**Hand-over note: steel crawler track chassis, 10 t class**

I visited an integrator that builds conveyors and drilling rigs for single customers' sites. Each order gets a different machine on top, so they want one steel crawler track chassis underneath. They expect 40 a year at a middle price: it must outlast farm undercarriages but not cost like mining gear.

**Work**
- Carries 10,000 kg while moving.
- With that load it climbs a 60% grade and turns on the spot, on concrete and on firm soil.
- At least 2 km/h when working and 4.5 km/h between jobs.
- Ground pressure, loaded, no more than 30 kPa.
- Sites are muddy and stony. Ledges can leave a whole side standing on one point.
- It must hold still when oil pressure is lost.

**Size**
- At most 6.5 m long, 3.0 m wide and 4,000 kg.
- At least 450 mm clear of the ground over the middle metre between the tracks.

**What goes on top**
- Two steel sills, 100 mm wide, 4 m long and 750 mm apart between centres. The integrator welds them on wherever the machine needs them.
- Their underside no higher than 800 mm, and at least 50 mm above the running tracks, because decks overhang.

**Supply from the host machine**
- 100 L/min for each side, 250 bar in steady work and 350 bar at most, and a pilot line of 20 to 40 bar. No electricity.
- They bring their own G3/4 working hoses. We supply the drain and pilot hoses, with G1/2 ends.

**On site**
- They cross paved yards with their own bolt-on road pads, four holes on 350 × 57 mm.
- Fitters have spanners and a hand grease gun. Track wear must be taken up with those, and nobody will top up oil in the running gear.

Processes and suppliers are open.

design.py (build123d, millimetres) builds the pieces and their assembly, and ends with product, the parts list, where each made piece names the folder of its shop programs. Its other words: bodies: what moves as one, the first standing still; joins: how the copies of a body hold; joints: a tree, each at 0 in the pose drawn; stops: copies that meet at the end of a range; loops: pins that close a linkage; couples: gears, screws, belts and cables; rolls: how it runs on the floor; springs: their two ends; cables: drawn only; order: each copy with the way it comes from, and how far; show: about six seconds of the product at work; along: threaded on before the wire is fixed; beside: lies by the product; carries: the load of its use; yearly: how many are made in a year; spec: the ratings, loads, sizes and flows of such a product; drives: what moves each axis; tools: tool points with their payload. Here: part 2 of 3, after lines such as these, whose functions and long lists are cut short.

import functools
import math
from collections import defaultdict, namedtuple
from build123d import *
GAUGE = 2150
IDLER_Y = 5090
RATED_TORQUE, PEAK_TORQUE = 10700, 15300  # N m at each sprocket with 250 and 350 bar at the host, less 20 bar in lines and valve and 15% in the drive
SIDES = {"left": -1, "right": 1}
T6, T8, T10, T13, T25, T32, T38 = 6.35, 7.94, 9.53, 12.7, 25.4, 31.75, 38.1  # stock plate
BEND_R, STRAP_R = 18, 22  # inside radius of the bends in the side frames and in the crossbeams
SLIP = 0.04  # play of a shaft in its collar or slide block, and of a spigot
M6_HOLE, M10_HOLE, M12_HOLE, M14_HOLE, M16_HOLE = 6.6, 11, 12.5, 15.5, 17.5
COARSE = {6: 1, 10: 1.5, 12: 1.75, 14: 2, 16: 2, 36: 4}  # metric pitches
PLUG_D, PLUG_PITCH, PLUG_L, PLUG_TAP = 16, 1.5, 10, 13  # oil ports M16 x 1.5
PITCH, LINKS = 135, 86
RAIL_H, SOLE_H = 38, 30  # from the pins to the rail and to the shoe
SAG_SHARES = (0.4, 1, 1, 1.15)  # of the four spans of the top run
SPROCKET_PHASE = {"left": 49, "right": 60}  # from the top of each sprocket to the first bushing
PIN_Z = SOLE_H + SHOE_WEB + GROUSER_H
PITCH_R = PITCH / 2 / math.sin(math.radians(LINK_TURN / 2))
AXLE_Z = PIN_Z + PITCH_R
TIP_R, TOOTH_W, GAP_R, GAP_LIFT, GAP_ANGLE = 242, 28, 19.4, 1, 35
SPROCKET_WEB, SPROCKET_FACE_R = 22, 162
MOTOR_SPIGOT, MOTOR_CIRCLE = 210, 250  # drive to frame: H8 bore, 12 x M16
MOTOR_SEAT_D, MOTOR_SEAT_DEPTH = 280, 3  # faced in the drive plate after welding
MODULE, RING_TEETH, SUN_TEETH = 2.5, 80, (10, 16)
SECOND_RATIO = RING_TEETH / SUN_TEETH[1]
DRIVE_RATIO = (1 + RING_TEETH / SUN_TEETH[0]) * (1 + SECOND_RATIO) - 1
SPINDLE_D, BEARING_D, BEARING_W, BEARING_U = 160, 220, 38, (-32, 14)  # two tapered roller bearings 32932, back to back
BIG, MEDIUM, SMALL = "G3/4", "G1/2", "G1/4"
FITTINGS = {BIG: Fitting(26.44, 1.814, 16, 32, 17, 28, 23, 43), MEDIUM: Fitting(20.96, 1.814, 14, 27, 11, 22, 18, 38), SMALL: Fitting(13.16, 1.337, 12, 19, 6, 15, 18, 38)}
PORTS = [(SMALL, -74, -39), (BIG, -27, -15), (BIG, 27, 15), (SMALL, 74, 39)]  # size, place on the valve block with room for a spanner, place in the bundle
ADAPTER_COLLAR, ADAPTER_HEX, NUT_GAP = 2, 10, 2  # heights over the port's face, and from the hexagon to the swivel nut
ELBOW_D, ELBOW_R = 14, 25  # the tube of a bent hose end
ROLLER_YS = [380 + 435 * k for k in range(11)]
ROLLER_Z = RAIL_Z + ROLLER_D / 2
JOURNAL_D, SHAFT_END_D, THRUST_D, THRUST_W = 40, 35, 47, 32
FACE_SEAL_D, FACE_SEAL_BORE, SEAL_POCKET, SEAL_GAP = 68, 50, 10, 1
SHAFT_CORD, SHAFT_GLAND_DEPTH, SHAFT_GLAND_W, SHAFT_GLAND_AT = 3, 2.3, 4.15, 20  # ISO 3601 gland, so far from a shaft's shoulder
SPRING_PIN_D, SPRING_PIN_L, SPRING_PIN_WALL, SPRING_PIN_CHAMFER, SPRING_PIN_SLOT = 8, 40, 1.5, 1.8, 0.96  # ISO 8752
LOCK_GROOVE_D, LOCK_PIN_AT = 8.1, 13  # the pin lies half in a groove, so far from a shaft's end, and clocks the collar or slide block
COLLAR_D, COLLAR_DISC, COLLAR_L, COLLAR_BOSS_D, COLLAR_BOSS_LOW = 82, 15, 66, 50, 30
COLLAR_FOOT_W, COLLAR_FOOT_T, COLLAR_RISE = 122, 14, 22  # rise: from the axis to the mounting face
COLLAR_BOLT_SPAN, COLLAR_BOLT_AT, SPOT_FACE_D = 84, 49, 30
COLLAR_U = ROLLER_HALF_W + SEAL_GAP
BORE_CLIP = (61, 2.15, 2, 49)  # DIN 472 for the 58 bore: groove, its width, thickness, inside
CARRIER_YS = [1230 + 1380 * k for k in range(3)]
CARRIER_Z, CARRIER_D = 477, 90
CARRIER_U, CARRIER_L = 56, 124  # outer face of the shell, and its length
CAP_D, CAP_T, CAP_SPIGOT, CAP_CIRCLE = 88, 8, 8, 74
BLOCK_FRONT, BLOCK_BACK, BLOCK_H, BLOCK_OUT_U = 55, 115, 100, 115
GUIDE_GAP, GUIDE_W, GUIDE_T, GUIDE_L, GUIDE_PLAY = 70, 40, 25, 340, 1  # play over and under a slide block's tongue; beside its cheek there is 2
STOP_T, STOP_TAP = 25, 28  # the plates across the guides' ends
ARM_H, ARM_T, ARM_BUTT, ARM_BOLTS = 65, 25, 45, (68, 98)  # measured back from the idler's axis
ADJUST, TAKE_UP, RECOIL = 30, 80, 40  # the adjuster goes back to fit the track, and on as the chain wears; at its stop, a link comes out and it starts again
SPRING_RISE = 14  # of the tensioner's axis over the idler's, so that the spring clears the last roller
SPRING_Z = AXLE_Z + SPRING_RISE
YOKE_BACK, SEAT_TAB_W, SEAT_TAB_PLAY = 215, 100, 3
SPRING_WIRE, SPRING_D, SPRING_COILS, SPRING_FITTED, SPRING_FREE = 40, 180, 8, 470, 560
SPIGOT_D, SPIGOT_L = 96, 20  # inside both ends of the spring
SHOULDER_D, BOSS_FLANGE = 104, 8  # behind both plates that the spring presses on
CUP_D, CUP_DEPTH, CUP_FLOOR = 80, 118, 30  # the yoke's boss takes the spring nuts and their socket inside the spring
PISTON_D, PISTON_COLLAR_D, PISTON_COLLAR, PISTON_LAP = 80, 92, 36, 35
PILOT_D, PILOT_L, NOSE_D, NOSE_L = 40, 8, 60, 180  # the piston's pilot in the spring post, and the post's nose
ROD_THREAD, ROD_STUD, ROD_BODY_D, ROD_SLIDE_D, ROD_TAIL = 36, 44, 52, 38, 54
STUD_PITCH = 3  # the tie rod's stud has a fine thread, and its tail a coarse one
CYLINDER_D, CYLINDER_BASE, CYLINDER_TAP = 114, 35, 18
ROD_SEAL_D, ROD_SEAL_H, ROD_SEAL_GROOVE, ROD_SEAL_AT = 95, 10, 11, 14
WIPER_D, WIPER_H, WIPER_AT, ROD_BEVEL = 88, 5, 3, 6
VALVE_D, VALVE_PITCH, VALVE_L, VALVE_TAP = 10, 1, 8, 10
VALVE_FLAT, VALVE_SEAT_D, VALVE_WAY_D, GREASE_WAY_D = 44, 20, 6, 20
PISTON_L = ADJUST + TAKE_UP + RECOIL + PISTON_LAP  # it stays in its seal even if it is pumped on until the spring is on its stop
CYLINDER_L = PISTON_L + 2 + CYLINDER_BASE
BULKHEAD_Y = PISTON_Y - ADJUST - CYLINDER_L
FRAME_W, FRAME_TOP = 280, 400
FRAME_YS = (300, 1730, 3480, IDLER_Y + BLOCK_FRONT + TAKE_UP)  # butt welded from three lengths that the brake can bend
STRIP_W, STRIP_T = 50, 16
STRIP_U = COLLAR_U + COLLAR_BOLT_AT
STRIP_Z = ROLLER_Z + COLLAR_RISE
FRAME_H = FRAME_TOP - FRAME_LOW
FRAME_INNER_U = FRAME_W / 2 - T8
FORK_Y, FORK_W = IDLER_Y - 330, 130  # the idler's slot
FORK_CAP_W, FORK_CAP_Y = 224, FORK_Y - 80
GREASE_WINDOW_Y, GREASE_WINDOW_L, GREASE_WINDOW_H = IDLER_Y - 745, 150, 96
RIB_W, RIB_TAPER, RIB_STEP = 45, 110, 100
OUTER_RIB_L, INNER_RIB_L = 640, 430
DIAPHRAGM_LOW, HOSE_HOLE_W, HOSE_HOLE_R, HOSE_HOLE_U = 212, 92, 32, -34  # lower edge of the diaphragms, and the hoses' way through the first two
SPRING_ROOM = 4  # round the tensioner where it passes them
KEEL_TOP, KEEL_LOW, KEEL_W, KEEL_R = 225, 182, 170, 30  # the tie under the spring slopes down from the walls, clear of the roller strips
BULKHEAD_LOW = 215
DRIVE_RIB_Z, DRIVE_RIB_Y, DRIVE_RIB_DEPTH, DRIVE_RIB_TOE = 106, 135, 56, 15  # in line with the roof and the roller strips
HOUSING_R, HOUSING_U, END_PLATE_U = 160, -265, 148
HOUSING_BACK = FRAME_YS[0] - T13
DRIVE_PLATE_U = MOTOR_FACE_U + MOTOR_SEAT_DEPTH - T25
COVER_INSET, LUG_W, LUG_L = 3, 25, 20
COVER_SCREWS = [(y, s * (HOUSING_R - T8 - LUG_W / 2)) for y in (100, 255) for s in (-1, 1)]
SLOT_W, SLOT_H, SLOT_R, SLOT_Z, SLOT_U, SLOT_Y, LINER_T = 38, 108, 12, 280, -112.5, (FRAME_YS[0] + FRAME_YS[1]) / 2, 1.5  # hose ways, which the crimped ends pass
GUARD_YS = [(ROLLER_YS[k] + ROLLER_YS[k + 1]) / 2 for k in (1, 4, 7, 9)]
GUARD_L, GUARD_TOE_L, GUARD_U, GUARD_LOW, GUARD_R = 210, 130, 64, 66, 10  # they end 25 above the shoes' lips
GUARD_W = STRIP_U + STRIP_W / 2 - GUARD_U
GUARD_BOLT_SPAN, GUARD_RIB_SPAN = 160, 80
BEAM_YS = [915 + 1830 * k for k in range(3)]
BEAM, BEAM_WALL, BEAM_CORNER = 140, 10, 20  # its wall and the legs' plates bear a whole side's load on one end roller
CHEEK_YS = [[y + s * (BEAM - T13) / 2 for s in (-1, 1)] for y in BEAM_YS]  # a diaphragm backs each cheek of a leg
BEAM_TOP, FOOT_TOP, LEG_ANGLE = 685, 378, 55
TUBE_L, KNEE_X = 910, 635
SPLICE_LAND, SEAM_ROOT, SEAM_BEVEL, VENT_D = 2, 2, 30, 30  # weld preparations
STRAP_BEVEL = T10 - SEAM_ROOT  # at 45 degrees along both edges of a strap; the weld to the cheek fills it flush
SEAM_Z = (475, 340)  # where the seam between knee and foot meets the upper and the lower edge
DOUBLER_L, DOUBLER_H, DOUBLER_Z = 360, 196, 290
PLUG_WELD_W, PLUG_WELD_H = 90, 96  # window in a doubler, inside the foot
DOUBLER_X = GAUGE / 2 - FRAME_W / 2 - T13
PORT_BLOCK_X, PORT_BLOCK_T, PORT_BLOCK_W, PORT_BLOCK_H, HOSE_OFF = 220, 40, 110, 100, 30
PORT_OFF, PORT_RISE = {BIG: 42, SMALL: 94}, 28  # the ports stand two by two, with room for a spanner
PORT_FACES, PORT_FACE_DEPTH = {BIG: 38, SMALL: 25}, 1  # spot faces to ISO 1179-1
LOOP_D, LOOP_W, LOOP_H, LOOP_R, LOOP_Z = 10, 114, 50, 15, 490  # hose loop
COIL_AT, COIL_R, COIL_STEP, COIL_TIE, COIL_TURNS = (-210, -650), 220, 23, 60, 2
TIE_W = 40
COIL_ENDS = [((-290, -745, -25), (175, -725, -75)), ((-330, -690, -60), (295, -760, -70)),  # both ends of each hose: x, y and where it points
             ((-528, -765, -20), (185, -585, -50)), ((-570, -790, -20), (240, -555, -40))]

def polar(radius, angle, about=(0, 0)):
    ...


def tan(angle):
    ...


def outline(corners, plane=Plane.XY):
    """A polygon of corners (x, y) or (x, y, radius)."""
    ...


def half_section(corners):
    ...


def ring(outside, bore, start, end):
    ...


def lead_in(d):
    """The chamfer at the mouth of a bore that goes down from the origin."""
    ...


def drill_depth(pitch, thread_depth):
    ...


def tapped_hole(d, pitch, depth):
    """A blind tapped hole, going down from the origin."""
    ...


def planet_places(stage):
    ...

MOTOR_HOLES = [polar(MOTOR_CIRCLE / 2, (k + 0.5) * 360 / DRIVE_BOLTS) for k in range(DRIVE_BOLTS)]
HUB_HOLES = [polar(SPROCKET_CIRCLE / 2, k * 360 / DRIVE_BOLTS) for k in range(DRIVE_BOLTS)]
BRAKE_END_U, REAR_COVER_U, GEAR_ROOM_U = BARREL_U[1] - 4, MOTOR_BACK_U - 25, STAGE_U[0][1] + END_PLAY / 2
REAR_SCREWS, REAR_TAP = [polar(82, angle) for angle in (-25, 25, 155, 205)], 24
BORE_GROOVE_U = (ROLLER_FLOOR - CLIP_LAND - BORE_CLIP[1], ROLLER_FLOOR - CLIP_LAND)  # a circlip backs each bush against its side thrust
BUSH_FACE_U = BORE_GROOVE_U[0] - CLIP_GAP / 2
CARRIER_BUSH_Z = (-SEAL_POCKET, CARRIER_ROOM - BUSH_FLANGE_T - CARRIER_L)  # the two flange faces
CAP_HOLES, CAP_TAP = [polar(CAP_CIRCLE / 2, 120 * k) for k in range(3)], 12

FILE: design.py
def make_yoke_arm():
    with BuildPart() as arm:
        with BuildSketch():
            with Locations((-ARM_BUTT, 0)):
                Rectangle(YOKE_BACK - ARM_BUTT, ARM_H, align=(Align.MAX, Align.CENTER))
            with Locations(*[(-back, 0) for back in ARM_BOLTS]):
                Circle(M14_HOLE / 2, mode=Mode.SUBTRACT)
        extrude(amount=ARM_T)
    return arm.part


WELD_PLAY = 2  # round a boss in a plasma-cut hole


def make_yoke_plate():
    with BuildPart() as plate:
        with BuildSketch():
            Circle(SPRING_D / 2)
            with Locations((0, -SPRING_RISE)):
                RectangleRounded(2 * BLOCK_OUT_U + 16, ARM_H + 1, 4)
            Circle((SPIGOT_D + WELD_PLAY) / 2, mode=Mode.SUBTRACT)
        extrude(amount=T38)
    return plate.part


CUP_Z = T38 + BOSS_FLANGE - CUP_DEPTH
YOKE_BOSS = [(ROD_SLIDE_D / 2, CUP_Z - CUP_FLOOR, 1), (SPIGOT_D / 2, CUP_Z - CUP_FLOOR, 3), (SPIGOT_D / 2, T38), (SHOULDER_D / 2, T38), (SHOULDER_D / 2, T38 + BOSS_FLANGE, 1), (CUP_D / 2, T38 + BOSS_FLANGE, 1),
             (CUP_D / 2, CUP_Z), (ROD_SLIDE_D / 2, CUP_Z)]


def make_yoke_boss():
    with BuildPart() as boss:
        revolve(half_section(YOKE_BOSS), Axis.Z)
    return boss.part


def make_spring_seat():
    """Its tab lies under the frame's roof, so the grease valve keeps facing the window."""
    with BuildPart() as seat:
        with BuildSketch():
            Circle(SPRING_D / 2)
            RectangleRounded(SEAT_TAB_W, FRAME_TOP - T8 - SEAT_TAB_PLAY - SPRING_Z, 10, align=(Align.CENTER, Align.MIN))
            Circle((SPIGOT_D + WELD_PLAY) / 2, mode=Mode.SUBTRACT)
        extrude(amount=T25)
    return seat.part


def make_recoil_spring():
    return ring(SPRING_D, SPRING_D - 2 * SPRING_WIRE, 0, SPRING_FITTED)


PISTON_PLAY, VALVE_AT, PISTON_END = 0.1, PISTON_COLLAR / 2, PISTON_COLLAR + PILOT_L
PISTON_R, GREASE_WAY_END = (PISTON_D - PISTON_PLAY) / 2, VALVE_AT + 4
PISTON = [(0, -PISTON_L), (PISTON_R - ROD_BEVEL * tan(20), -PISTON_L), (PISTON_R, ROD_BEVEL - PISTON_L), (PISTON_R, 0), (PISTON_COLLAR_D / 2, 0, 1), (PISTON_COLLAR_D / 2, PISTON_COLLAR),
          ((PILOT_D - SLIP) / 2, PISTON_COLLAR), ((PILOT_D - SLIP) / 2, PISTON_END, 1), (0, PISTON_END)]


def make_piston():
    """Grease goes in at the collar and down the rod to the cylinder's floor."""
    with BuildPart() as piston:
        revolve(half_section(PISTON), Axis.Z)
        way = GREASE_WAY_D / 2
        revolve(half_section([(0, -PISTON_L), (way, -PISTON_L), (way, GREASE_WAY_END), (0, GREASE_WAY_END + way * tan(31))]), Axis.Z, mode=Mode.SUBTRACT)
        with Locations(Plane.YZ.offset(VALVE_FLAT) * Pos(0, VALVE_AT)):
            Cylinder(VALVE_SEAT_D / 2, PISTON_COLLAR_D / 2 - VALVE_FLAT, align=(Align.CENTER, Align.CENTER, Align.MIN), mode=Mode.SUBTRACT)
            add(tapped_hole(VALVE_D, VALVE_PITCH, VALVE_TAP), mode=Mode.SUBTRACT)
            Cylinder(VALVE_WAY_D / 2, VALVE_FLAT, align=(Align.CENTER, Align.CENTER, Align.MAX), mode=Mode.SUBTRACT)
    return piston.part


SPIGOT_END, ROD_TAP = BOSS_FLANGE + T25 + SPIGOT_L, ROD_STUD + 5
NOSE_END = SPIGOT_END + NOSE_L
SPRING_POST = [(0, PILOT_L + 1), (PILOT_D / 2, PILOT_L + 1), (PILOT_D / 2, 0, 1), (SHOULDER_D / 2, 0, 1), (SHOULDER_D / 2, BOSS_FLANGE), (SPIGOT_D / 2, BOSS_FLANGE), (SPIGOT_D / 2, SPIGOT_END, 3),
               (NOSE_D / 2, SPIGOT_END), (NOSE_D / 2, NOSE_END, 1), (0, NOSE_END)]


def make_spring_post():
    """Carries the spring's seat and the tie rod; the piston pushes on its back."""
    with BuildPart() as post:
        revolve(half_section(SPRING_POST), Axis.Z)
        with Locations((0, 0, NOSE_END)):
            CounterBoreHole((ROD_THREAD - STUD_PITCH) / 2, ROD_THREAD / 2, ROD_TAP, drill_depth(STUD_PITCH, ROD_TAP))
    return post.part


ROD_NUT_AT = SPRING_FITTED + CUP_Z - SPIGOT_L - NOSE_L  # from the post's nose to the floor of the yoke's cup
ROD_STOP_AT = ROD_NUT_AT - CUP_FLOOR - RECOIL
ROD_PLAY, ROD_RELIEF, ROD_NUT_H = 0.2, 8, 31
ROD_CORE_R = ROD_THREAD / 2 - 0.75 * COARSE[ROD_THREAD]
TIE_ROD = [(0, -ROD_STUD), (ROD_THREAD / 2, -ROD_STUD, 2), (ROD_THREAD / 2, -ROD_RELIEF), (ROD_CORE_R, -ROD_RELIEF), (ROD_CORE_R, 0), (ROD_BODY_D / 2, 0, 1), (ROD_BODY_D / 2, ROD_STOP_AT, 1),
           ((ROD_SLIDE_D - ROD_PLAY) / 2, ROD_STOP_AT), ((ROD_SLIDE_D - ROD_PLAY) / 2, ROD_NUT_AT - ROD_RELIEF - 2, 1), (ROD_CORE_R, ROD_NUT_AT - ROD_RELIEF - 2), (ROD_CORE_R, ROD_NUT_AT - 2),
           (ROD_THREAD / 2, ROD_NUT_AT - 2), (ROD_THREAD / 2, ROD_NUT_AT + ROD_TAIL, 2), (0, ROD_NUT_AT + ROD_TAIL)]


def make_tie_rod():
    with BuildPart() as rod:
        revolve(half_section(TIE_ROD), Axis.Z)
    return rod.part


ROD_SEAL_Z, WIPER_Z = CYLINDER_L - ROD_SEAL_AT, CYLINDER_L - WIPER_AT - WIPER_H
GREASE_CYLINDER = [(0, 0), (CYLINDER_D / 2, 0, 1), (CYLINDER_D / 2, CYLINDER_L, 1), (PISTON_D / 2, CYLINDER_L, 1),
                   (PISTON_D / 2, WIPER_Z + WIPER_H), (WIPER_D / 2, WIPER_Z + WIPER_H), (WIPER_D / 2, WIPER_Z), (PISTON_D / 2, WIPER_Z),
                   (PISTON_D / 2, ROD_SEAL_Z), (ROD_SEAL_D / 2, ROD_SEAL_Z), (ROD_SEAL_D / 2, ROD_SEAL_Z - ROD_SEAL_GROOVE), (PISTON_D / 2, ROD_SEAL_Z - ROD_SEAL_GROOVE), (PISTON_D / 2, CYLINDER_BASE), (0, CYLINDER_BASE)]


def make_grease_cylinder():
    with BuildPart() as cylinder:
        revolve(half_section(GREASE_CYLINDER), Axis.Z)
        with Locations(Rot(180, 0, 0)):
            add(tapped_hole(14, COARSE[14], CYLINDER_TAP), mode=Mode.SUBTRACT)
    return cylinder.part


def make_rod_seal():
    """A U-cup for a gland of 80 x 95 x 11; its lips are drawn free, a little into rod and groove."""
    r, w, h = PISTON_R, ROD_SEAL_D / 2 - PISTON_R, ROD_SEAL_H
    with BuildPart() as seal:
        revolve(half_section([(r + w / 2, 0.55 * h), (r + 0.3 * w, h), (r - 0.1 * w, h), (r + 0.02 * w, 0), (r + 0.98 * w, 0), (r + 1.1 * w, h), (r + 0.7 * w, h)]), Axis.Z)
    return seal.part


def make_rod_wiper():
    """Keeps dirt from the seal; its lip is drawn free, a little into the rod."""
    with BuildPart() as wiper:
        revolve(half_section([(PISTON_R + 1, 0), (WIPER_D / 2, 0), (WIPER_D / 2, WIPER_H), (PISTON_R - 0.5, WIPER_H)]), Axis.Z)
    return wiper.part


# ================================================================ side frame
def channel(length):
    """An open channel along x, lying on its back."""
    out, inside = FRAME_W / 2, FRAME_INNER_U
    section = [(-out, FRAME_H), (-out, 0, BEND_R + T8), (out, 0, BEND_R + T8), (out, FRAME_H), (inside, FRAME_H), (inside, T8, BEND_R), (-inside, T8, BEND_R), (-inside, FRAME_H)]
    with BuildPart() as part:
        extrude(outline(section, Plane.YZ), length)
    return part.part


def hose_slot(width=SLOT_W, radius=SLOT_R, inset=0):
    with BuildSketch() as slot:
        RectangleRounded(width - 2 * inset, SLOT_H - 2 * inset, radius - inset)
    return slot.sketch


CHANNEL_LS = [b - a for a, b in zip(FRAME_YS, FRAME_YS[1:])]


def make_drive_channel():
    with BuildPart() as part:
        add(channel(CHANNEL_LS[0]))
        extrude(Plane.XZ * Pos(SLOT_Y - FRAME_YS[0], FRAME_TOP - SLOT_Z) * hose_slot(), FRAME_W, mode=Mode.SUBTRACT)
    return part.part


def make_middle_channel():
    return channel(CHANNEL_LS[1])


def fork_slot(start, length):
    """The idler's slot, from start out through the end of a piece."""
    return outline([(start, -FORK_W / 2, 20), (length, -FORK_W / 2), (length, FORK_W / 2), (start, FORK_W / 2, 20)])


def grease_window():
    with BuildSketch() as window:
        RectangleRounded(GREASE_WINDOW_L, GREASE_WINDOW_H, 30)
    return window.sketch


def fork_channel(side):
    with BuildPart() as part:
        add(channel(CHANNEL_LS[2]))
        extrude(fork_slot(FORK_Y - FRAME_YS[2], CHANNEL_LS[2]), T8, mode=Mode.SUBTRACT)
        extrude(Plane.XZ * Pos(GREASE_WINDOW_Y - FRAME_YS[2], FRAME_TOP - AXLE_Z) * grease_window(), FRAME_W, dir=(0, side, 0), mode=Mode.SUBTRACT)
    return part.part


def make_left_fork_channel():
    return fork_channel(-1)


def make_right_fork_channel():
    return fork_channel(1)


STRIP_HOLES = sorted(y + s * span / 2 for ys, span in ((ROLLER_YS, COLLAR_BOLT_SPAN), (GUARD_YS, GUARD_BOLT_SPAN)) for y in ys for s in (-1, 1))


def make_roller_strip():
    with BuildPart() as strip:
        with BuildSketch():
            with Locations((0, FRAME_YS[0])):
                Rectangle(STRIP_W, FRAME_YS[-1] - FRAME_YS[0], align=(Align.CENTER, Align.MIN))
            with Locations(*[(0, y) for y in STRIP_HOLES]):
                Circle(7, mode=Mode.SUBTRACT)
        extrude(amount=STRIP_T)
    return strip.part


def inner_plate(low):
    """The inside of the channel, from its roof down to low; y is the height above the floor."""
    half, roof = FRAME_INNER_U, FRAME_TOP - T8
    return [(half, low), (half, roof, BEND_R), (-half, roof, BEND_R), (-half, low)]


def make_diaphragm():
    with BuildPart() as plate:
        extrude(outline(inner_plate(DIAPHRAGM_LOW)), T10)
    return plate.part


def make_hose_diaphragm():
    """x is u."""
    with BuildPart() as plate:
        add(make_diaphragm())
        extrude(Pos(HOSE_HOLE_U, SLOT_Z) * hose_slot(HOSE_HOLE_W, HOSE_HOLE_R), T10, mode=Mode.SUBTRACT)
    return plate.part


def make_spring_diaphragm():
    """Behind the last crossbeam's leg; the tensioner passes through it, so it is tied below the spring. The roller strips stay free to turn as the frame twists."""
    with BuildPart() as plate:
        with BuildSketch():
            add(outline(inner_plate(KEEL_TOP) + [(s * KEEL_W / 2, KEEL_LOW, KEEL_R) for s in (-1, 1)]))
            with Locations((0, SPRING_Z)):
                Circle(SPRING_D / 2 + SPRING_ROOM, mode=Mode.SUBTRACT)
                Rectangle(SEAT_TAB_W + 2 * SPRING_ROOM, FRAME_H, align=(Align.CENTER, Align.MIN), mode=Mode.SUBTRACT)
        extrude(amount=T32)
    return plate.part


def make_bulkhead():
    with BuildPart() as plate:
        extrude(outline(inner_plate(BULKHEAD_LOW)), T25)
        with Locations((0, SPRING_Z)):
            Hole(M14_HOLE / 2)
    return plate.part


def make_bulkhead_rib():
    with BuildPart() as rib:
        Box(2 * FRAME_INNER_U, STRIP_W, STRIP_T, align=(Align.CENTER, Align.MAX, Align.MIN))
    return rib.part


def make_guide_bar():
    with BuildPart() as bar:
        Box(GUIDE_W, GUIDE_L, GUIDE_T, align=(Align.CENTER, Align.MAX, Align.CENTER))
        with Locations(Rot(-90, 0, 0)):
            add(tapped_hole(14, COARSE[14], STOP_TAP), mode=Mode.SUBTRACT)
    return bar.part


GUIDE_U, GUIDE_STEP = FRAME_INNER_U - GUIDE_W / 2, GUIDE_GAP + GUIDE_T


def make_stop_plate():
    """Bolted across the ends of two guide bars, it ends the idler's travel."""
    with BuildPart() as plate:
        Box(GUIDE_STEP + GUIDE_T, GUIDE_W, STOP_T, align=(Align.CENTER, Align.CENTER, Align.MIN))
        with GridLocations(GUIDE_STEP, 0, 2, 1):
            Hole(M14_HOLE / 2)
    return plate.part


def fork_rib(length):
    with BuildPart() as rib:
        extrude(outline([(0, 0), (0, RIB_W, 10), (RIB_TAPER - length, RIB_W), (-length, 12), (-length, 0)]), T13)
    return rib.part


def make_outer_rib():
    return fork_rib(OUTER_RIB_L)


def make_inner_rib():
    return fork_rib(INNER_RIB_L)


def make_fork_cap():
    length, half = FRAME_YS[-1] - FORK_CAP_Y, FORK_CAP_W / 2
    with BuildPart() as cap:
        extrude(outline([(0, -half, 30), (length, -half), (length, half), (0, half, 30)]), T13)
        extrude(fork_slot(FORK_Y - FORK_CAP_Y, length), T13, mode=Mode.SUBTRACT)
    return cap.part


def make_end_plate():
    """x is u, y the height above the sprocket's axis."""
    with BuildPart() as plate:
        extrude(outline([(HOUSING_U, -HOUSING_R), (END_PLATE_U, -HOUSING_R, 8), (END_PLATE_U, HOUSING_R, 8), (HOUSING_U, HOUSING_R)]), T13)
        extrude(Pos(SLOT_U, SLOT_Z - AXLE_Z) * hose_slot(), T13, mode=Mode.SUBTRACT)
    return plate.part


def d_shape(radius, back):
    with BuildSketch() as shape:
        Circle(radius)
        Rectangle(back, 2 * radius, align=(Align.MIN, Align.CENTER))
    return shape.sketch


def make_drive_plate():
    """The motor's seat is faced, bored and drilled after welding, square to the roller strips."""
    with BuildPart() as plate:
        extrude(d_shape(HOUSING_R, HOUSING_BACK), T25)
        with Locations((0, 0, T25)):
            CounterBoreHole(MOTOR_SPIGOT / 2, MOTOR_SEAT_D / 2, MOTOR_SEAT_DEPTH)
        with Locations((0, 0, T25 - MOTOR_SEAT_DEPTH)):
            add(lead_in(MOTOR_SPIGOT), mode=Mode.SUBTRACT)
        with Locations(*MOTOR_HOLES):
            Hole(M16_HOLE / 2)
    return plate.part


def make_drive_rib():
    """Takes the track's pull from the drive plate, round the sprocket, to the frame; x is u."""
    plate, front, half = DRIVE_PLATE_U + T25, HOUSING_BACK - DRIVE_RIB_DEPTH, TOOTH_W / 2 + 8
    with BuildPart() as rib:
        extrude(outline([(plate, DRIVE_RIB_Y), (plate + DRIVE_RIB_TOE, DRIVE_RIB_Y), (-half, front, 20), (half, front), (FRAME_W / 2, HOUSING_BACK - DRIVE_RIB_TOE),
                         (FRAME_W / 2, HOUSING_BACK), (plate, HOUSING_BACK)]), T25)
    return rib.part


BAND_W = DRIVE_PLATE_U - HOUSING_U


def make_housing_band():
    with BuildPart() as band:
        with BuildSketch():
            add(d_shape(HOUSING_R, HOUSING_BACK))
            add(d_shape(HOUSING_R - T8, HOUSING_BACK), mode=Mode.SUBTRACT)
        extrude(amount=BAND_W)
    return band.part


def make_cover_lug():
    with BuildPart() as lug:
        Box(LUG_W, LUG_W, LUG_L, align=(Align.CENTER, Align.CENTER, Align.MIN))
        Hole(5)
    return lug.part


def make_motor_cover():
    with BuildPart() as cover:
        with BuildSketch() as face:
            add(d_shape(HOUSING_R - COVER_INSET, FRAME_YS[0] - COVER_INSET))
            fillet(face.vertices().group_by(Axis.X)[-1], 15)
            with Locations(*COVER_SCREWS):
                Circle(M10_HOLE / 2, mode=Mode.SUBTRACT)
        extrude(amount=T6)
    return cover.part


GUARD_H = STRIP_Z - GUARD_LOW
GUARD_SHOULDER = GUARD_R + T8 + 30  # the skirt narrows from this depth


def make_chain_guard():
    """x runs along the track, y away from the chain and z down from the roller strip."""
    section = [(GUARD_W, 0), (0, 0, GUARD_R + T8), (0, GUARD_H), (T8, GUARD_H), (T8, T8, GUARD_R), (GUARD_W, T8)]
    skirt = [(s * x, z) for s in (1, -1) for x, z in [(GUARD_L / 2, 0), (GUARD_L / 2, GUARD_SHOULDER), (GUARD_TOE_L / 2, GUARD_H)][::s]]
    with BuildPart() as guard:
        extrude(outline(section, Plane.YZ), GUARD_L / 2, both=True)
        extrude(outline(skirt, Plane.XZ), GUARD_W, both=True, mode=Mode.INTERSECT)
        with Locations(*[(s * GUARD_BOLT_SPAN / 2, STRIP_U - GUARD_U) for s in (-1, 1)]):
            Hole(M14_HOLE / 2)
    return guard.part


def make_guard_rib():
    with BuildPart() as rib:
        extrude(outline([(T8, T8, GUARD_R), (GUARD_W - 8, T8), (GUARD_W - 8, T8 + 14), (T8 + 14, GUARD_H - 8), (T8, GUARD_H - 8)]), T8)
    return rib.part


# ================================================================ crossbeam (x from the middle of the chassis, y the height)
def leg_line(depth):
    """Start, knee, ankle and end of the line that runs so deep under the top of a leg."""
    shift, ankle = depth * tan(LEG_ANGLE / 2), KNEE_X + (BEAM_TOP - FOOT_TOP) / tan(LEG_ANGLE)
    return [(TUBE_L / 2 + T10, BEAM_TOP - depth), (KNEE_X - shift, BEAM_TOP - depth), (ankle - shift, FOOT_TOP - depth), (DOUBLER_X, FOOT_TOP - depth)]


def leg_edge(depth, upper):
    """That line with the radii of a strap's upper or lower face."""
    start, knee, ankle, end = leg_line(depth)
    return [start, (*knee, STRAP_R + T10 * upper), (*ankle, STRAP_R + T10 * (not upper)), end]


def on_leg(depth, z):
    knee = leg_line(depth)[1]
    return knee[0] + (knee[1] - z) / tan(LEG_ANGLE), z


def make_beam_tube():
    with BuildPart() as tube:
        with BuildSketch(Plane.YZ):
            RectangleRounded(BEAM, BEAM, BEAM_CORNER)
            RectangleRounded(BEAM - 2 * BEAM_WALL, BEAM - 2 * BEAM_WALL, BEAM_CORNER - BEAM_WALL, mode=Mode.SUBTRACT)
        extrude(amount=TUBE_L / 2, both=True)
    return tube.part


def make_splice_plate():
    """Between the tube and a leg: it holds the root open and backs it, so that the groove round it is welded through the whole wall."""
    side = BEAM - 2 * (BEAM_WALL - SPLICE_LAND)
    with BuildPart() as plate:
        with BuildSketch():
            RectangleRounded(side, side, BEAM_CORNER - BEAM_WALL)
            Circle(VENT_D / 2, mode=Mode.SUBTRACT)
        extrude(amount=T10)
    return plate.part


SEAM = [on_leg(0, SEAM_Z[0]), on_leg(BEAM, SEAM_Z[1])]
STRAP_W = BEAM - 2 * T13
KNEE_CHEEK, FOOT_CHEEK = leg_edge(0, True)[:2] + SEAM + leg_edge(BEAM, False)[1::-1], leg_edge(0, True)[2:] + leg_edge(BEAM, False)[:1:-1] + SEAM[::-1]


def cheek(corners):
    """Knee and foot meet in a double vee, welded from both sides before they go on the leg."""
    across = Plane((*SEAM[0], T13 / 2), x_dir=(0, 0, 1), z_dir=Vector(SEAM[1]) - Vector(SEAM[0]))
    mouth = (T13 - SEAM_ROOT) / 2 * tan(SEAM_BEVEL)
    with BuildPart() as plate:
        extrude(outline(corners), T13)
        for s in (-1, 1):
            extrude(outline([(s * SEAM_ROOT / 2, 0), (s * T13 / 2, -mouth), (s * T13 / 2, mouth)], across), 2 * BEAM, both=True, mode=Mode.SUBTRACT)
    return plate.part


def make_knee_cheek():
    return cheek(KNEE_CHEEK)


def make_foot_cheek():
    return cheek(FOOT_CHEEK)


def strap_edge(depth):
    """The edge of a strap's outer face."""
    start, knee, ankle, end = leg_edge(BEAM, False) if depth else leg_edge(0, True)
    with BuildLine() as edge:
        FilletPolyline(start, knee[:2], ankle[:2], end, radius=(knee[2], ankle[2]))
    return edge.wire()


def strap(depth):
    outer = strap_edge(depth)
    with BuildPart() as part:
        extrude(outline(leg_edge(depth, True) + leg_edge(depth + T10, False)[::-1]), STRAP_W)
        chamfer([part.edges().sort_by_distance(edge @ 0.5 + (0, 0, z))[0] for edge in outer.edges() for z in (0, STRAP_W)], STRAP_BEVEL)
    return part.part


def make_upper_strap():
    return strap(0)


def make_lower_strap():
    return strap(BEAM - T10)


def mitre(corner):
    """Where a stiffener meets the two straps in a leg's knee (1) or ankle (2): first in the hollow of a bend, then on the back of one."""
    hollow, back = [Vector(*leg_line(depth)[corner]) for depth in (T10, BEAM - T10)][::1 if corner == 1 else -1]
    way, rounding = (back - hollow).normalized(), 1 / math.cos(math.radians(LEG_ANGLE / 2)) - 1
    return hollow + way * (STRAP_R * (1 + rounding) - math.sqrt(STRAP_R ** 2 - T8 ** 2 / 4)), back + way * (STRAP_R + T10) * rounding


def make_stiffener():
    start, end = mitre(1)
    with BuildPart() as plate:
        Box((end - start).length, STRAP_W, T8, align=(Align.CENTER, Align.CENTER, Align.MIN))
        Hole(VENT_D / 2)
    return plate.part


def doubler():
    """Welded round its edge and round its window, so that the foot pulls straight on the frame's wall and diaphragms."""
    with BuildPart() as plate:
        with BuildSketch():
            RectangleRounded(DOUBLER_L, DOUBLER_H, 15)
            with Locations((0, FOOT_TOP - BEAM / 2 - DOUBLER_Z)):
                RectangleRounded(PLUG_WELD_W, PLUG_WELD_H, 20, mode=Mode.SUBTRACT)
        extrude(amount=T13)
    return plate.part


def make_doubler():
    return doubler()


def make_hose_doubler():
    with BuildPart() as plate:
        add(doubler())
        extrude(Pos(SLOT_Y - BEAM_YS[0], SLOT_Z - DOUBLER_Z) * hose_slot(), T13, mode=Mode.SUBTRACT)
    return plate.part


def block_port(size, place):
    return PORT_OFF[size], math.copysign(PORT_RISE, place)


def make_port_block():
    """The host's hoses are connected here: two ports G3/4 and two G1/4, tapped through along z, with a spot face and a chamfer at each mouth."""
    with BuildPart() as block:
        Box(PORT_BLOCK_W, PORT_BLOCK_H, PORT_BLOCK_T, align=(Align.MIN, Align.CENTER, Align.CENTER))
        for size, place, _ in PORTS:
            with Locations(*[Location((*block_port(size, place), s * PORT_BLOCK_T / 2), (90 - 90 * s, 0, 0)) for s in (-1, 1)]):
                CounterBoreHole(FITTINGS[size].thread / 2, PORT_FACES[size] / 2, PORT_FACE_DEPTH)
                with Locations((0, 0, -PORT_FACE_DEPTH)):
                    add(lead_in(FITTINGS[size].thread), mode=Mode.SUBTRACT)
    return block.part


def make_hose_loop():
    with BuildPart() as loop:
        with BuildLine(Plane.XZ) as path:
            FilletPolyline((-LOOP_W / 2, 0), (-LOOP_W / 2, LOOP_H), (LOOP_W / 2, LOOP_H), (LOOP_W / 2, 0), radius=LOOP_R)
        with BuildSketch():
            with Locations((-LOOP_W / 2, 0)):
                Circle(LOOP_D / 2)
        sweep(path=path.line)
    return loop.part


# ================================================================ bought parts
def hexagon(across_flats, start, end):
    with BuildPart() as part:
        with BuildSketch(Plane.XY.offset(start)):
            RegularPolygon(across_flats / 2, 6, major_radius=False)
        extrude(amount=end - start)
    return part.part


def make_hex_bolt(d, length, across_flats, head):
    with BuildPart() as bolt:
        add(hexagon(across_flats, 0, head))
        add(ring(d, 0, -length, 0))
    return bolt.part


def make_cap_screw(d, length, head_d, key):
    with BuildPart() as screw:
        revolve(half_section([(0, -length), (d / 2, -length, 0.6), (d / 2, 0), (head_d / 2, 0), (head_d / 2, d, d / 10), (0, d)]), Axis.Z)
        add(hexagon(key, d / 2, d), mode=Mode.SUBTRACT)
    return screw.part


def make_nut(d, across_flats, height):
    with BuildPart() as nut:
        add(hexagon(across_flats, 0, height))
        Hole(d / 2)
    return nut.part


def make_bush_circlip():
    groove, _, thickness, inside = BORE_CLIP
    with BuildPart() as clip:
        add(ring(groove, inside, 0, thickness))
        Box(groove, groove / 8, 2 * thickness, align=(Align.MIN, Align.CENTER, Align.CENTER), mode=Mode.SUBTRACT)
    return clip.part


def make_spring_pin_pin():
    with BuildPart() as pin:
        with Locations((0, 0, -SPRING_PIN_L / 2)):
            Cylinder(SPRING_PIN_D / 2, SPRING_PIN_L)
            chamfer(pin.edges().filter_by(GeomType.CIRCLE), SPRING_PIN_CHAMFER, 0.5 * SPRING_PIN_WALL)
            Cylinder(SPRING_PIN_D / 2 - SPRING_PIN_WALL, SPRING_PIN_L, mode=Mode.SUBTRACT)
        with Locations((0, -SPRING_PIN_D / 2, -SPRING_PIN_L / 2)):
            Box(SPRING_PIN_SLOT, SPRING_PIN_D, SPRING_PIN_L, mode=Mode.SUBTRACT)
    return pin.part


def make_oil_plug():
    with BuildPart() as plug:
        add(ring(PLUG_D, 0, -PLUG_L, 0))
        add(hexagon(8, -5, 0), mode=Mode.SUBTRACT)
    return plug.part


def make_grease_valve():
    with BuildPart() as valve:
        add(hexagon(14, 0, 26))
        revolve(half_section([(0, -VALVE_L), (VALVE_D / 2, -VALVE_L), (VALVE_D / 2, 26), (2.4, 28), (2.4, 32), (3.25, 34), (2, 38), (0, 38)]), Axis.Z)
    return valve.part


def make_adapter(port_size, hose_size):
    """Its collar holds the stud seal against the port's face, which lies on z = 0."""
    port, nose = FITTINGS[port_size], FITTINGS[hose_size]
    with BuildPart() as adapter:
        add(ring(port.thread, 0, -port.stud, 0))
        add(ring(port.flats - 0.2, 0, 0, ADAPTER_COLLAR))
        add(hexagon(nose.flats, ADAPTER_COLLAR, ADAPTER_HEX))
        add(ring(nose.thread, 0, ADAPTER_HEX, ADAPTER_HEX + nose.stud))
        Hole(port.bore / 2)
    return adapter.part

def make_blanking_cap(size):
    """A swivel nut's rim lies on z = 0."""
    fitting = FITTINGS[size]
    with BuildPart() as cap:
        add(hexagon(fitting.flats, 0, fitting.nut))
        add(ring(fitting.thread, 0, 0, fitting.stud - NUT_GAP), mode=Mode.SUBTRACT)
    return cap.part


def ferrule(size):
    r, length = FITTINGS[size].hose / 2, FITTINGS[size].ferrule
    with BuildPart() as sleeve:
        revolve(half_section([(0, 0), (r, 0), (r, 4), (r + 3, 4, 1), (r + 3, length, 1), (0, length)]), Axis.Z)
    return sleeve.part


def make_hose_end(size):
    with BuildPart() as end:
        add(make_blanking_cap(size))
        with Locations((0, 0, FITTINGS[size].nut)):
            add(ferrule(size))
        Hole(FITTINGS[size].bore / 2)
    return end.part


def make_bent_hose_end():
    """Its tube turns a quarter round, toward x."""
    fitting = FITTINGS[MEDIUM]
    with BuildPart() as end:
        add(make_blanking_cap(MEDIUM))
        Hole(fitting.bore / 2)
        with BuildSketch(Plane.XY.offset(fitting.nut)):
            Circle(ELBOW_D / 2)
            Circle(fitting.bore / 2, mode=Mode.SUBTRACT)
        revolve(axis=Axis((ELBOW_R, 0, fitting.nut), (0, 1, 0)), revolution_arc=90)
        with Locations(Location((ELBOW_R, 0, fitting.nut + ELBOW_R), (0, 90, 0))):
            add(ferrule(MEDIUM))
            add(ring(fitting.bore, 0, 0, fitting.ferrule), mode=Mode.SUBTRACT)
    return end.part


TIE_SPAN, TIE_H = len(COIL_ENDS) * COIL_STEP + 4, (COIL_TURNS + 1.5) * COIL_STEP


def make_hose_tie():
    with BuildPart() as tie:
        with BuildSketch(Plane.XZ):
            with Locations((0, TIE_H / 2)):
                RectangleRounded(TIE_SPAN, TIE_H, 12)
                RectangleRounded(TIE_SPAN - 2, TIE_H - 2, 11, mode=Mode.SUBTRACT)
        extrude(amount=TIE_W / 2, both=True)
    return tie.part


def make_edge_guard(wall, width=SLOT_W, radius=SLOT_R):
    with BuildPart() as guard:
        extrude(hose_slot(width, radius), -wall)
        extrude(hose_slot(width, radius, LINER_T), -wall, mode=Mode.SUBTRACT)
    return guard.part


# ================================================================ the lie of the chain
TOP_Z = AXLE_Z + PITCH_R
CREST_Z = CARRIER_Z + CARRIER_D / 2 + RAIL_H
WRAP = math.pi * PITCH_R
LOOP_LENGTH = 2 * (WRAP + IDLER_Y)
SUPPORTS = [(0, TOP_Z), *[(y + s * PITCH, CREST_Z) for y in CARRIER_YS for s in (-1, 1)], (IDLER_Y - PITCH, TOP_Z)]
SPANS = list(zip(SUPPORTS[::2], SUPPORTS[1::2], SAG_SHARES))


def pin_path(s, sag):
    """(y, z) of the pins' path: from the top of the sprocket down, along the floor, round the idler and back."""
    s %= LOOP_LENGTH
    if s < WRAP:
        return polar(PITCH_R, 90 + math.degrees(s / PITCH_R), (0, AXLE_Z))
    if s < WRAP + IDLER_Y:
        return s - WRAP, PIN_Z
    if s < 2 * WRAP + IDLER_Y:
        return polar(PITCH_R, math.degrees((s - WRAP - IDLER_Y) / PITCH_R) - 90, (IDLER_Y, AXLE_Z))
    y = LOOP_LENGTH - s
    for (y0, z0), (y1, z1), share in SPANS:
        if y0 <= y <= y1:
            t = (y - y0) / (y1 - y0)
            return y, z0 + t * (z1 - z0) - 4 * sag * share * t * (1 - t)
    return y, TOP_Z if y > IDLER_Y - PITCH else CREST_Z


def lay_pins(phase, sag):
    """The pins, a pitch apart, and by how much the chain overshoots its start."""
    s = start = math.radians(phase) * PITCH_R
    pins = [pin_path(s, sag)]
    for _ in range(LINKS):
        s += PITCH
        for _ in range(5):
            s += PITCH - math.dist(pin_path(s, sag), pins[-1])
        pins.append(pin_path(s, sag))
    return pins, s - start - LOOP_LENGTH


@functools.cache
def chain_pins(phase):
    """Pin k joins link k - 1 to link k; pin 0 lies phase degrees round the sprocket. The top run's sag takes up the slack."""
    sag = 35
    for _ in range(6):
        over = lay_pins(phase, sag)[1]
        sag -= over / (lay_pins(phase, sag + 0.1)[1] - over) * 0.1
    return lay_pins(phase, sag)[0]


def headings(phase):
    pins = chain_pins(phase)
    return [math.degrees(math.atan2(b[1] - a[1], b[0] - a[0])) for a, b in zip(pins, pins[1:])]


def flexes(phase):
    ways = headings(phase)
    return [(ways[k] - ways[k - 1] + 180) % 360 - 180 for k in range(LINKS)]


# ================================================================ where every copy goes, and how it gets there
PLACES, BODIES = defaultdict(list), {"frame": []}
JOINS, JOINTS, STOPS, LOOPS, COUPLES, SPRINGS, DRIVES, CABLES, FLOWS, BESIDE = ([] for _ in range(10))
X, Y, Z = Vector(1, 0, 0), Vector(0, 1, 0), Vector(0, 0, 1)


def fit(piece, place, body="frame"):
    """Adds a copy of the piece, and gives its name."""
    PLACES[piece].append(place)
    name = f"{piece}-{len(PLACES[piece])}"
    BODIES.setdefault(body, []).append(name)
    return name


def spot(side, u, y, z):
    return Vector(side * (GAUGE / 2 + u), y, z)


def lying(origin, normal, along):
    """The place whose z points along normal, and whose x along."""
    return Location(Plane(origin, x_dir=along, z_dir=normal))


def outward(side, u, y, z, way=1):
    return lying(spot(side, u, y, z), X * side * way, Y)


def upright(origin, along, thickness):
    """For a plate that stands with its y up and its x along, and is centred on origin in its thickness."""
    normal = along.cross(Z)
    return lying(origin - normal * thickness / 2, normal, along)


def put(copies, way=None, travel=100):
    step = {"put": [copies] if isinstance(copies, str) else list(copies)}
    return step if way is None else {**step, "from": list(way), "travel": travel}


def put_round(copy, *moves):
    return {"put": [copy], "path": [list(move) for move in moves]}


def join(kind, copy, *others):
    JOINS.extend([copy, other, kind] for other in others)


def joint(name, kind, on, at, axis, **words):
    JOINTS.append({"name": name, "type": kind, "on": on, "moves": words.pop("moves", name), "at": list(at), "axis": list(axis), **words})


def group(name, steps, way=None, travel=100):
    return [{"group": name, "steps": steps}, put("@" + name, way, travel)]


def side_frame(name, side):
    """The welded side frame; gives its steps, its doublers and the walls that the hoses pass."""
    out = X * side
    first = lying(spot(side, 0, FRAME_YS[0] if side > 0 else FRAME_YS[1], FRAME_TOP), -Z, Y * side)
    channels = [fit("Drive channel", first), *[fit(piece, lying(spot(side, 0, y, FRAME_TOP), -Z, Y)) for piece, y in (("Middle channel", FRAME_YS[1]), (f"{name.title()} fork channel", FRAME_YS[2]))]]
    join("weld", channels[1], channels[0], channels[2])
    under = lambda y: channels[sum(y > seam for seam in FRAME_YS[1:3])]
    steps = [put(channels[0]), put(channels[1], Y), put(channels[2], Y)]

    plates = []
    for piece, y, thickness in [*[(piece, y, T10) for piece, ys in zip(("Hose diaphragm", "Diaphragm"), CHEEK_YS) for y in ys], *[("Spring diaphragm", y, T32) for y in CHEEK_YS[2]], ("Bulkhead", BULKHEAD_Y - T25 / 2, T25)]:
        plates.append(fit(piece, upright(spot(side, 0, y, 0), out, thickness)))
        join("weld", plates[-1], under(y))
    stay = fit("Bulkhead rib", Pos(spot(side, 0, BULKHEAD_Y - T25, BULKHEAD_LOW)))
    join("weld", stay, plates[-1], channels[2])
    strips = [fit("Roller strip", Pos(spot(side, s * STRIP_U, 0, STRIP_Z))) for s in (-1, 1)]
    for strip in strips:
        join("weld", strip, *channels)
    steps += [put(plates, -Z, FRAME_H + 40), put(stay, -Z), put(strips, -Z)]

    for piece, s in (("Outer rib", 1), ("Inner rib", -1)):
        normal = Y.cross(out * s)
        ribs = [fit(piece, lying(spot(side, s * FRAME_W / 2, FRAME_YS[-1], AXLE_Z + v * RIB_STEP / 2) - normal * T13 / 2, normal, Y)) for v in (-1, 1)]
        join("weld", channels[2], *ribs)
        steps.append(put(ribs, out * s))
    cap = fit("Fork cap", lying(spot(side, 0, FORK_CAP_Y, FRAME_TOP), Z, Y))
    join("weld", cap, channels[2])
    posts = [fit("Carrier post", Pos(spot(side, CARRIER_U + SEAL_GAP + COLLAR_BOLT_AT, y, FRAME_TOP))) for y in CARRIER_YS]
    doublers = [fit("Doubler" if k else "Hose doubler", upright(spot(side, -(FRAME_W + T13) / 2, y, DOUBLER_Z), Y, T13)) for k, y in enumerate(BEAM_YS)]
    for copy, y in zip(posts + doublers, CARRIER_YS + BEAM_YS):
        join("weld", copy, under(y))

    end = fit("End plate", upright(spot(side, 0, FRAME_YS[0] - T13 / 2, AXLE_Z), out, T13))
    plate = fit("Drive plate", outward(side, DRIVE_PLATE_U, 0, AXLE_Z))
    band = fit("Housing band", outward(side, HOUSING_U, 0, AXLE_Z))
    lugs = [fit("Cover lug", outward(side, HOUSING_U, y, AXLE_Z + z)) for y, z in COVER_SCREWS]
    join("weld", end, channels[0], *strips, plate, band)
    join("weld", band, plate, *lugs)
    braces = [fit("Drive rib", lying(spot(side, 0, 0, AXLE_Z + v * DRIVE_RIB_Z - side * T25 / 2), Z * side, out)) for v in (-1, 1)]
    for brace in braces:
        join("weld", brace, plate, end)
    steps += [put([cap, *posts], Z), put(doublers, -out), put(end, -Y), put(plate, -Y), put(braces, out, 230), put(band, -out, BAND_W + 20), put(lugs, -out)]

    guides = [fit("Guide bar", Pos(spot(side, s * GUIDE_U, FRAME_YS[-1], AXLE_Z + v * GUIDE_STEP / 2))) for v in (1, -1) for s in (-1, 1)]
    join("weld", channels[2], *guides)
    steps += [put(guides[:2], Y, GUIDE_L + 20), put(guides[2:], Y, GUIDE_L + 20)]
    return steps, doublers, (end, channels[0], plates[:2])


def crossbeam(y, doublers, ports):
    """One welded crossbeam; the first carries the port blocks and hose loops on its far face."""
    tube = fit("Beam tube", Pos(0, y, BEAM_TOP - BEAM / 2))
    steps = [put(tube)]
    for side, pad in zip(SIDES.values(), doublers):
        out = X * side
        straps = [fit(piece, upright(Y * y, out, STRAP_W)) for piece in ("Lower strap", "Upper strap")]
        stiffeners = []
        for start, end in ([out * p.X + Y * y + Z * p.Y for p in mitre(corner)] for corner in (1, 2)):
            normal = (end - start).normalized().cross(Y)
            stiffeners.append(fit("Stiffener", lying((start + end - normal * T8) / 2, normal, end - start)))
            join("weld", stiffeners[-1], *straps)
        splice = fit("Splice plate", lying((side * TUBE_L / 2, y, BEAM_TOP - BEAM / 2), out, Y))
        join("weld", splice, tube, *straps)
        steps += [put(splice, out), put(straps[0], out), put(straps[1], Z, 2 * BEAM), put(stiffeners, Y, BEAM)]
        for face in (-1, 1):
            knee, foot = [fit(piece, upright(Y * (y + face * (BEAM - T13) / 2), out, T13)) for piece in ("Knee cheek", "Foot cheek")]
            join("weld", knee, splice, foot, *straps)
            join("weld", foot, pad, *straps)  # a 12 mm fillet all round the foot
            steps += group(knee.lower(), [put(knee), put(foot, out)], Y * face)
        join("weld", pad, *straps)
        if ports:
            far, (x, z) = y + BEAM / 2, on_leg(BEAM / 2, LOOP_Z)
            block = fit("Port block", lying((side * PORT_BLOCK_X, far, BEAM_TOP - BEAM / 2), X, Y))
            across = polar(1, 90 - LEG_ANGLE)
            loop = fit("Hose loop", lying((side * x, far, z), Y, (side * across[0], 0, across[1])))
            join("weld", block, tube)
            join("weld", loop, knee)
            steps.append(put([block, loop], Y))
    return steps


def face_seal(kind, mouth, housing, body="frame"):
    """Half a floating face seal, its toric pushed past the lip of the seat at mouth."""
    iron, toric = fit(f"{kind} seal", mouth, body), fit(f"{kind} toric", mouth, body)
    join("press", toric, housing)
    return [iron, toric]


def shaft_o_ring(kind, shoulder, body="frame"):
    return fit(f"{kind} O-ring", shoulder * Pos(0, 0, SHAFT_GLAND_AT + SHAFT_GLAND_W / 2), body)


def bottom_roller(name, side, y):
    """The two halves are welded and hardened; the roller is built and filled with oil on the bench, then bolted under the strips."""
    halves = [fit(piece, outward(side, 0, y, ROLLER_Z, way), name) for piece, way in (("Roller half", -1), ("Spigot half", 1))]
    shaft = fit("Roller shaft", lying(spot(side, 0, y, ROLLER_Z), X * side, Z))
    join("weld", *halves)
    steps, bolts = [put(halves[0]), put(halves[1], X * side), put(shaft, X * side, 230)], []
    for way, half in zip((-1, 1), halves):
        out = X * side * way
        bush = fit("Roller bush", outward(side, way * BUSH_FACE_U, y, ROLLER_Z, -way), name)
        clip = fit("Bush circlip", outward(side, way * BORE_GROOVE_U[0], y, ROLLER_Z, way), name)
        join("press", bush, half)
        join("snap", clip, half)
        more, screws = end_collar(name, half, lying(spot(side, way * COLLAR_U, y, ROLLER_Z), out, Z.cross(out)), out)
        steps, bolts = steps + [put(bush, out, 140), put(clip, out, 100)] + more, bolts + screws
    joint(name, "hinge", "frame", spot(side, 0, y, ROLLER_Z), X)
    return group(name, steps, -Z, 150) + [put(bolts, -Z, 60)]


def end_collar(body, shell, seat, out):
    """Face seal, O-ring, collar, lock pin and plug on one end of a roller; gives their steps and the collar's two bolts."""
    collar, o_ring = fit("Roller collar", seat), shaft_o_ring("Roller", seat * Pos(0, 0, SEAL_POCKET))
    turning, still = face_seal("Roller", seat * Pos(0, 0, -SEAL_GAP), shell, body), face_seal("Roller", seat * Rot(180, 0, 0), collar)
    pin = fit("Lock pin", seat * Location((SPRING_PIN_L / 2, -SHAFT_END_D / 2, COLLAR_L - LOCK_PIN_AT), (0, 90, 0)))
    plug = fit("Oil plug", seat * Pos(0, 0, COLLAR_L))
    join("press", pin, collar)
    bolts = [fit("Roller bolt", seat * Location((s * COLLAR_BOLT_SPAN / 2, COLLAR_RISE - COLLAR_FOOT_T, COLLAR_BOLT_AT), (90, 0, 0))) for s in (-1, 1)]
    return [put(turning, out), put(o_ring, out), *group(collar.lower(), [put(collar), put(still, -out, 20)], out), put(pin, Y, 60), put(plug, out, 30)], bolts


def carrier_roller(name, side, y):
    out = X * side
    face = outward(side, CARRIER_U, y, CARRIER_Z)
    shell, shaft = fit("Carrier shell", face, name), fit("Carrier shaft", lying(face.position, out, -Z))
    bushes = [fit("Roller bush", face * Location((0, 0, z), (turn, 0, 0)), name) for z, turn in zip(CARRIER_BUSH_Z, (180, 0))]
    join("press", shell, *bushes)
    cap = fit("Carrier cap", face * Pos(0, 0, -CARRIER_L), name)
    o_ring, top = fit("O-ring", face * Pos(0, 0, CAP_SPIGOT / 2 - CARRIER_L), name), -CARRIER_L - CAP_T
    screws = [fit("Cap screw", face * Location((a, b, top), (180, 0, 0)), name) for a, b in CAP_HOLES]
    plug = fit("Oil plug", face * Location((0, 0, top), (180, 0, 0)), name)
    steps, bolts = end_collar(name, shell, lying(spot(side, CARRIER_U + SEAL_GAP, y, CARRIER_Z), out, out.cross(Z)), out)
    steps = [put(shell), put(bushes[0], out), put(bushes[1], -out), put(shaft, -out, 220), *steps,
             *group(f"{name} cap", [put(cap), put(o_ring, out, 20)], -out, 30), put([*screws, plug], -out, 30)]
    joint(name, "hinge", "frame", spot(side, 0, y, CARRIER_Z), X)
    return group(name, steps, Z) + [put(bolts, Z, 60)]


def chain_guards(name, side):
    steps = []
    for y in GUARD_YS:
        for way in (-1, 1):
            out = X * side * way
            seat = lying(spot(side, way * GUARD_U, y, STRIP_Z), -Z, Z.cross(out))
            guard = fit("Chain guard", seat)
            ribs = [fit("Guard rib", seat * Plane.YZ.offset((s * GUARD_RIB_SPAN - T8) / 2).location) for s in (-1, 1)]
            bolts = [fit("Guard bolt", seat * Pos(s * GUARD_BOLT_SPAN / 2, STRIP_U - GUARD_U, T8)) for s in (-1, 1)]
            join("weld", guard, *ribs)
            steps += group(f"{name} {guard.lower()}", [put(guard), put(ribs, out)], -Z) + [put(bolts, -Z, 50)]
    return steps


def travel_drive(name, side):
    """The bought motor and gearbox, its sprocket and their bolts."""
    out, axis, centre = X * side, outward(side, 0, 0, AXLE_Z), spot(side, 0, 0, AXLE_Z)
    wheel, rotor, planets = f"{name} sprocket", f"{name} motor", f"{name} planet carrier"
    turned = lying(centre, out, (0, *polar(1, 90 + SPROCKET_PHASE[name])))
    case, hub, shaft, carrier = fit("Motor case", axis), fit("Drive hub", turned, wheel), fit("Motor rotor", axis, rotor), fit("Planet carrier", axis, planets)
    swash = fit("Swash plate", axis)
    join("press", swash, case)
    unit = [case, hub, shaft, carrier, swash, *[fit(piece, axis) for piece in ("Valve block", "Brake pack", "Ring nut", "Drive seal")], *[fit("Main bearing", axis * Pos(0, 0, u)) for u in BEARING_U]]
    rear = [fit("Rear cover screw", axis * Location((a, b, REAR_COVER_U), (180, 0, 0))) for a, b in REAR_SCREWS]
    for k, place in enumerate(planet_places(1)):
        planet, post = f"{name} planet {k + 1}", axis * Pos(*place)
        unit.append(fit("Second planet", post, planet))
        joint(planet, "hinge", "frame", post.position, X)
        COUPLES.append({"follows": planet, "drive": wheel, "ratio": 2 * RING_TEETH / (RING_TEETH - SUN_TEETH[1]), "between": [unit[-1], hub], "unit": True})
    screws = [fit("Motor screw", axis * Location((a, b, DRIVE_PLATE_U), (180, 0, 0))) for a, b in MOTOR_HOLES]
    sprocket = fit("Sprocket", turned, wheel)
    bolts = [fit("M14 bolt", turned * Pos(a, b, SPROCKET_WEB / 2), wheel) for a, b in HUB_HOLES]
    for body in (wheel, rotor, planets):
        joint(body, "hinge", "frame", centre, X)
    COUPLES.append({"follows": rotor, "drive": wheel, "ratio": -DRIVE_RATIO, "between": [shaft, hub], "unit": True})
    COUPLES.append({"follows": planets, "drive": wheel, "ratio": -SECOND_RATIO, "between": [carrier, hub], "unit": True})
    # With the payload, a 60% grade asks 8,400 N m, and a turn on the spot from 11,500 on concrete to 14,900 on firm soil.
    # The torques are those of low range, 165 degrees a second; the speed is that of high range
    DRIVES.append({"joint": wheel, "by": [case, shaft], "rated": RATED_TORQUE, "peak": PEAK_TORQUE, "speed": 360, "brake": True})
    return group(f"{name} travel drive", [put(unit), put(rear, -out, 170)], out, 400) + [put(screws, -out, 220), put(sprocket, out, 200), put(bolts, out, 140)]
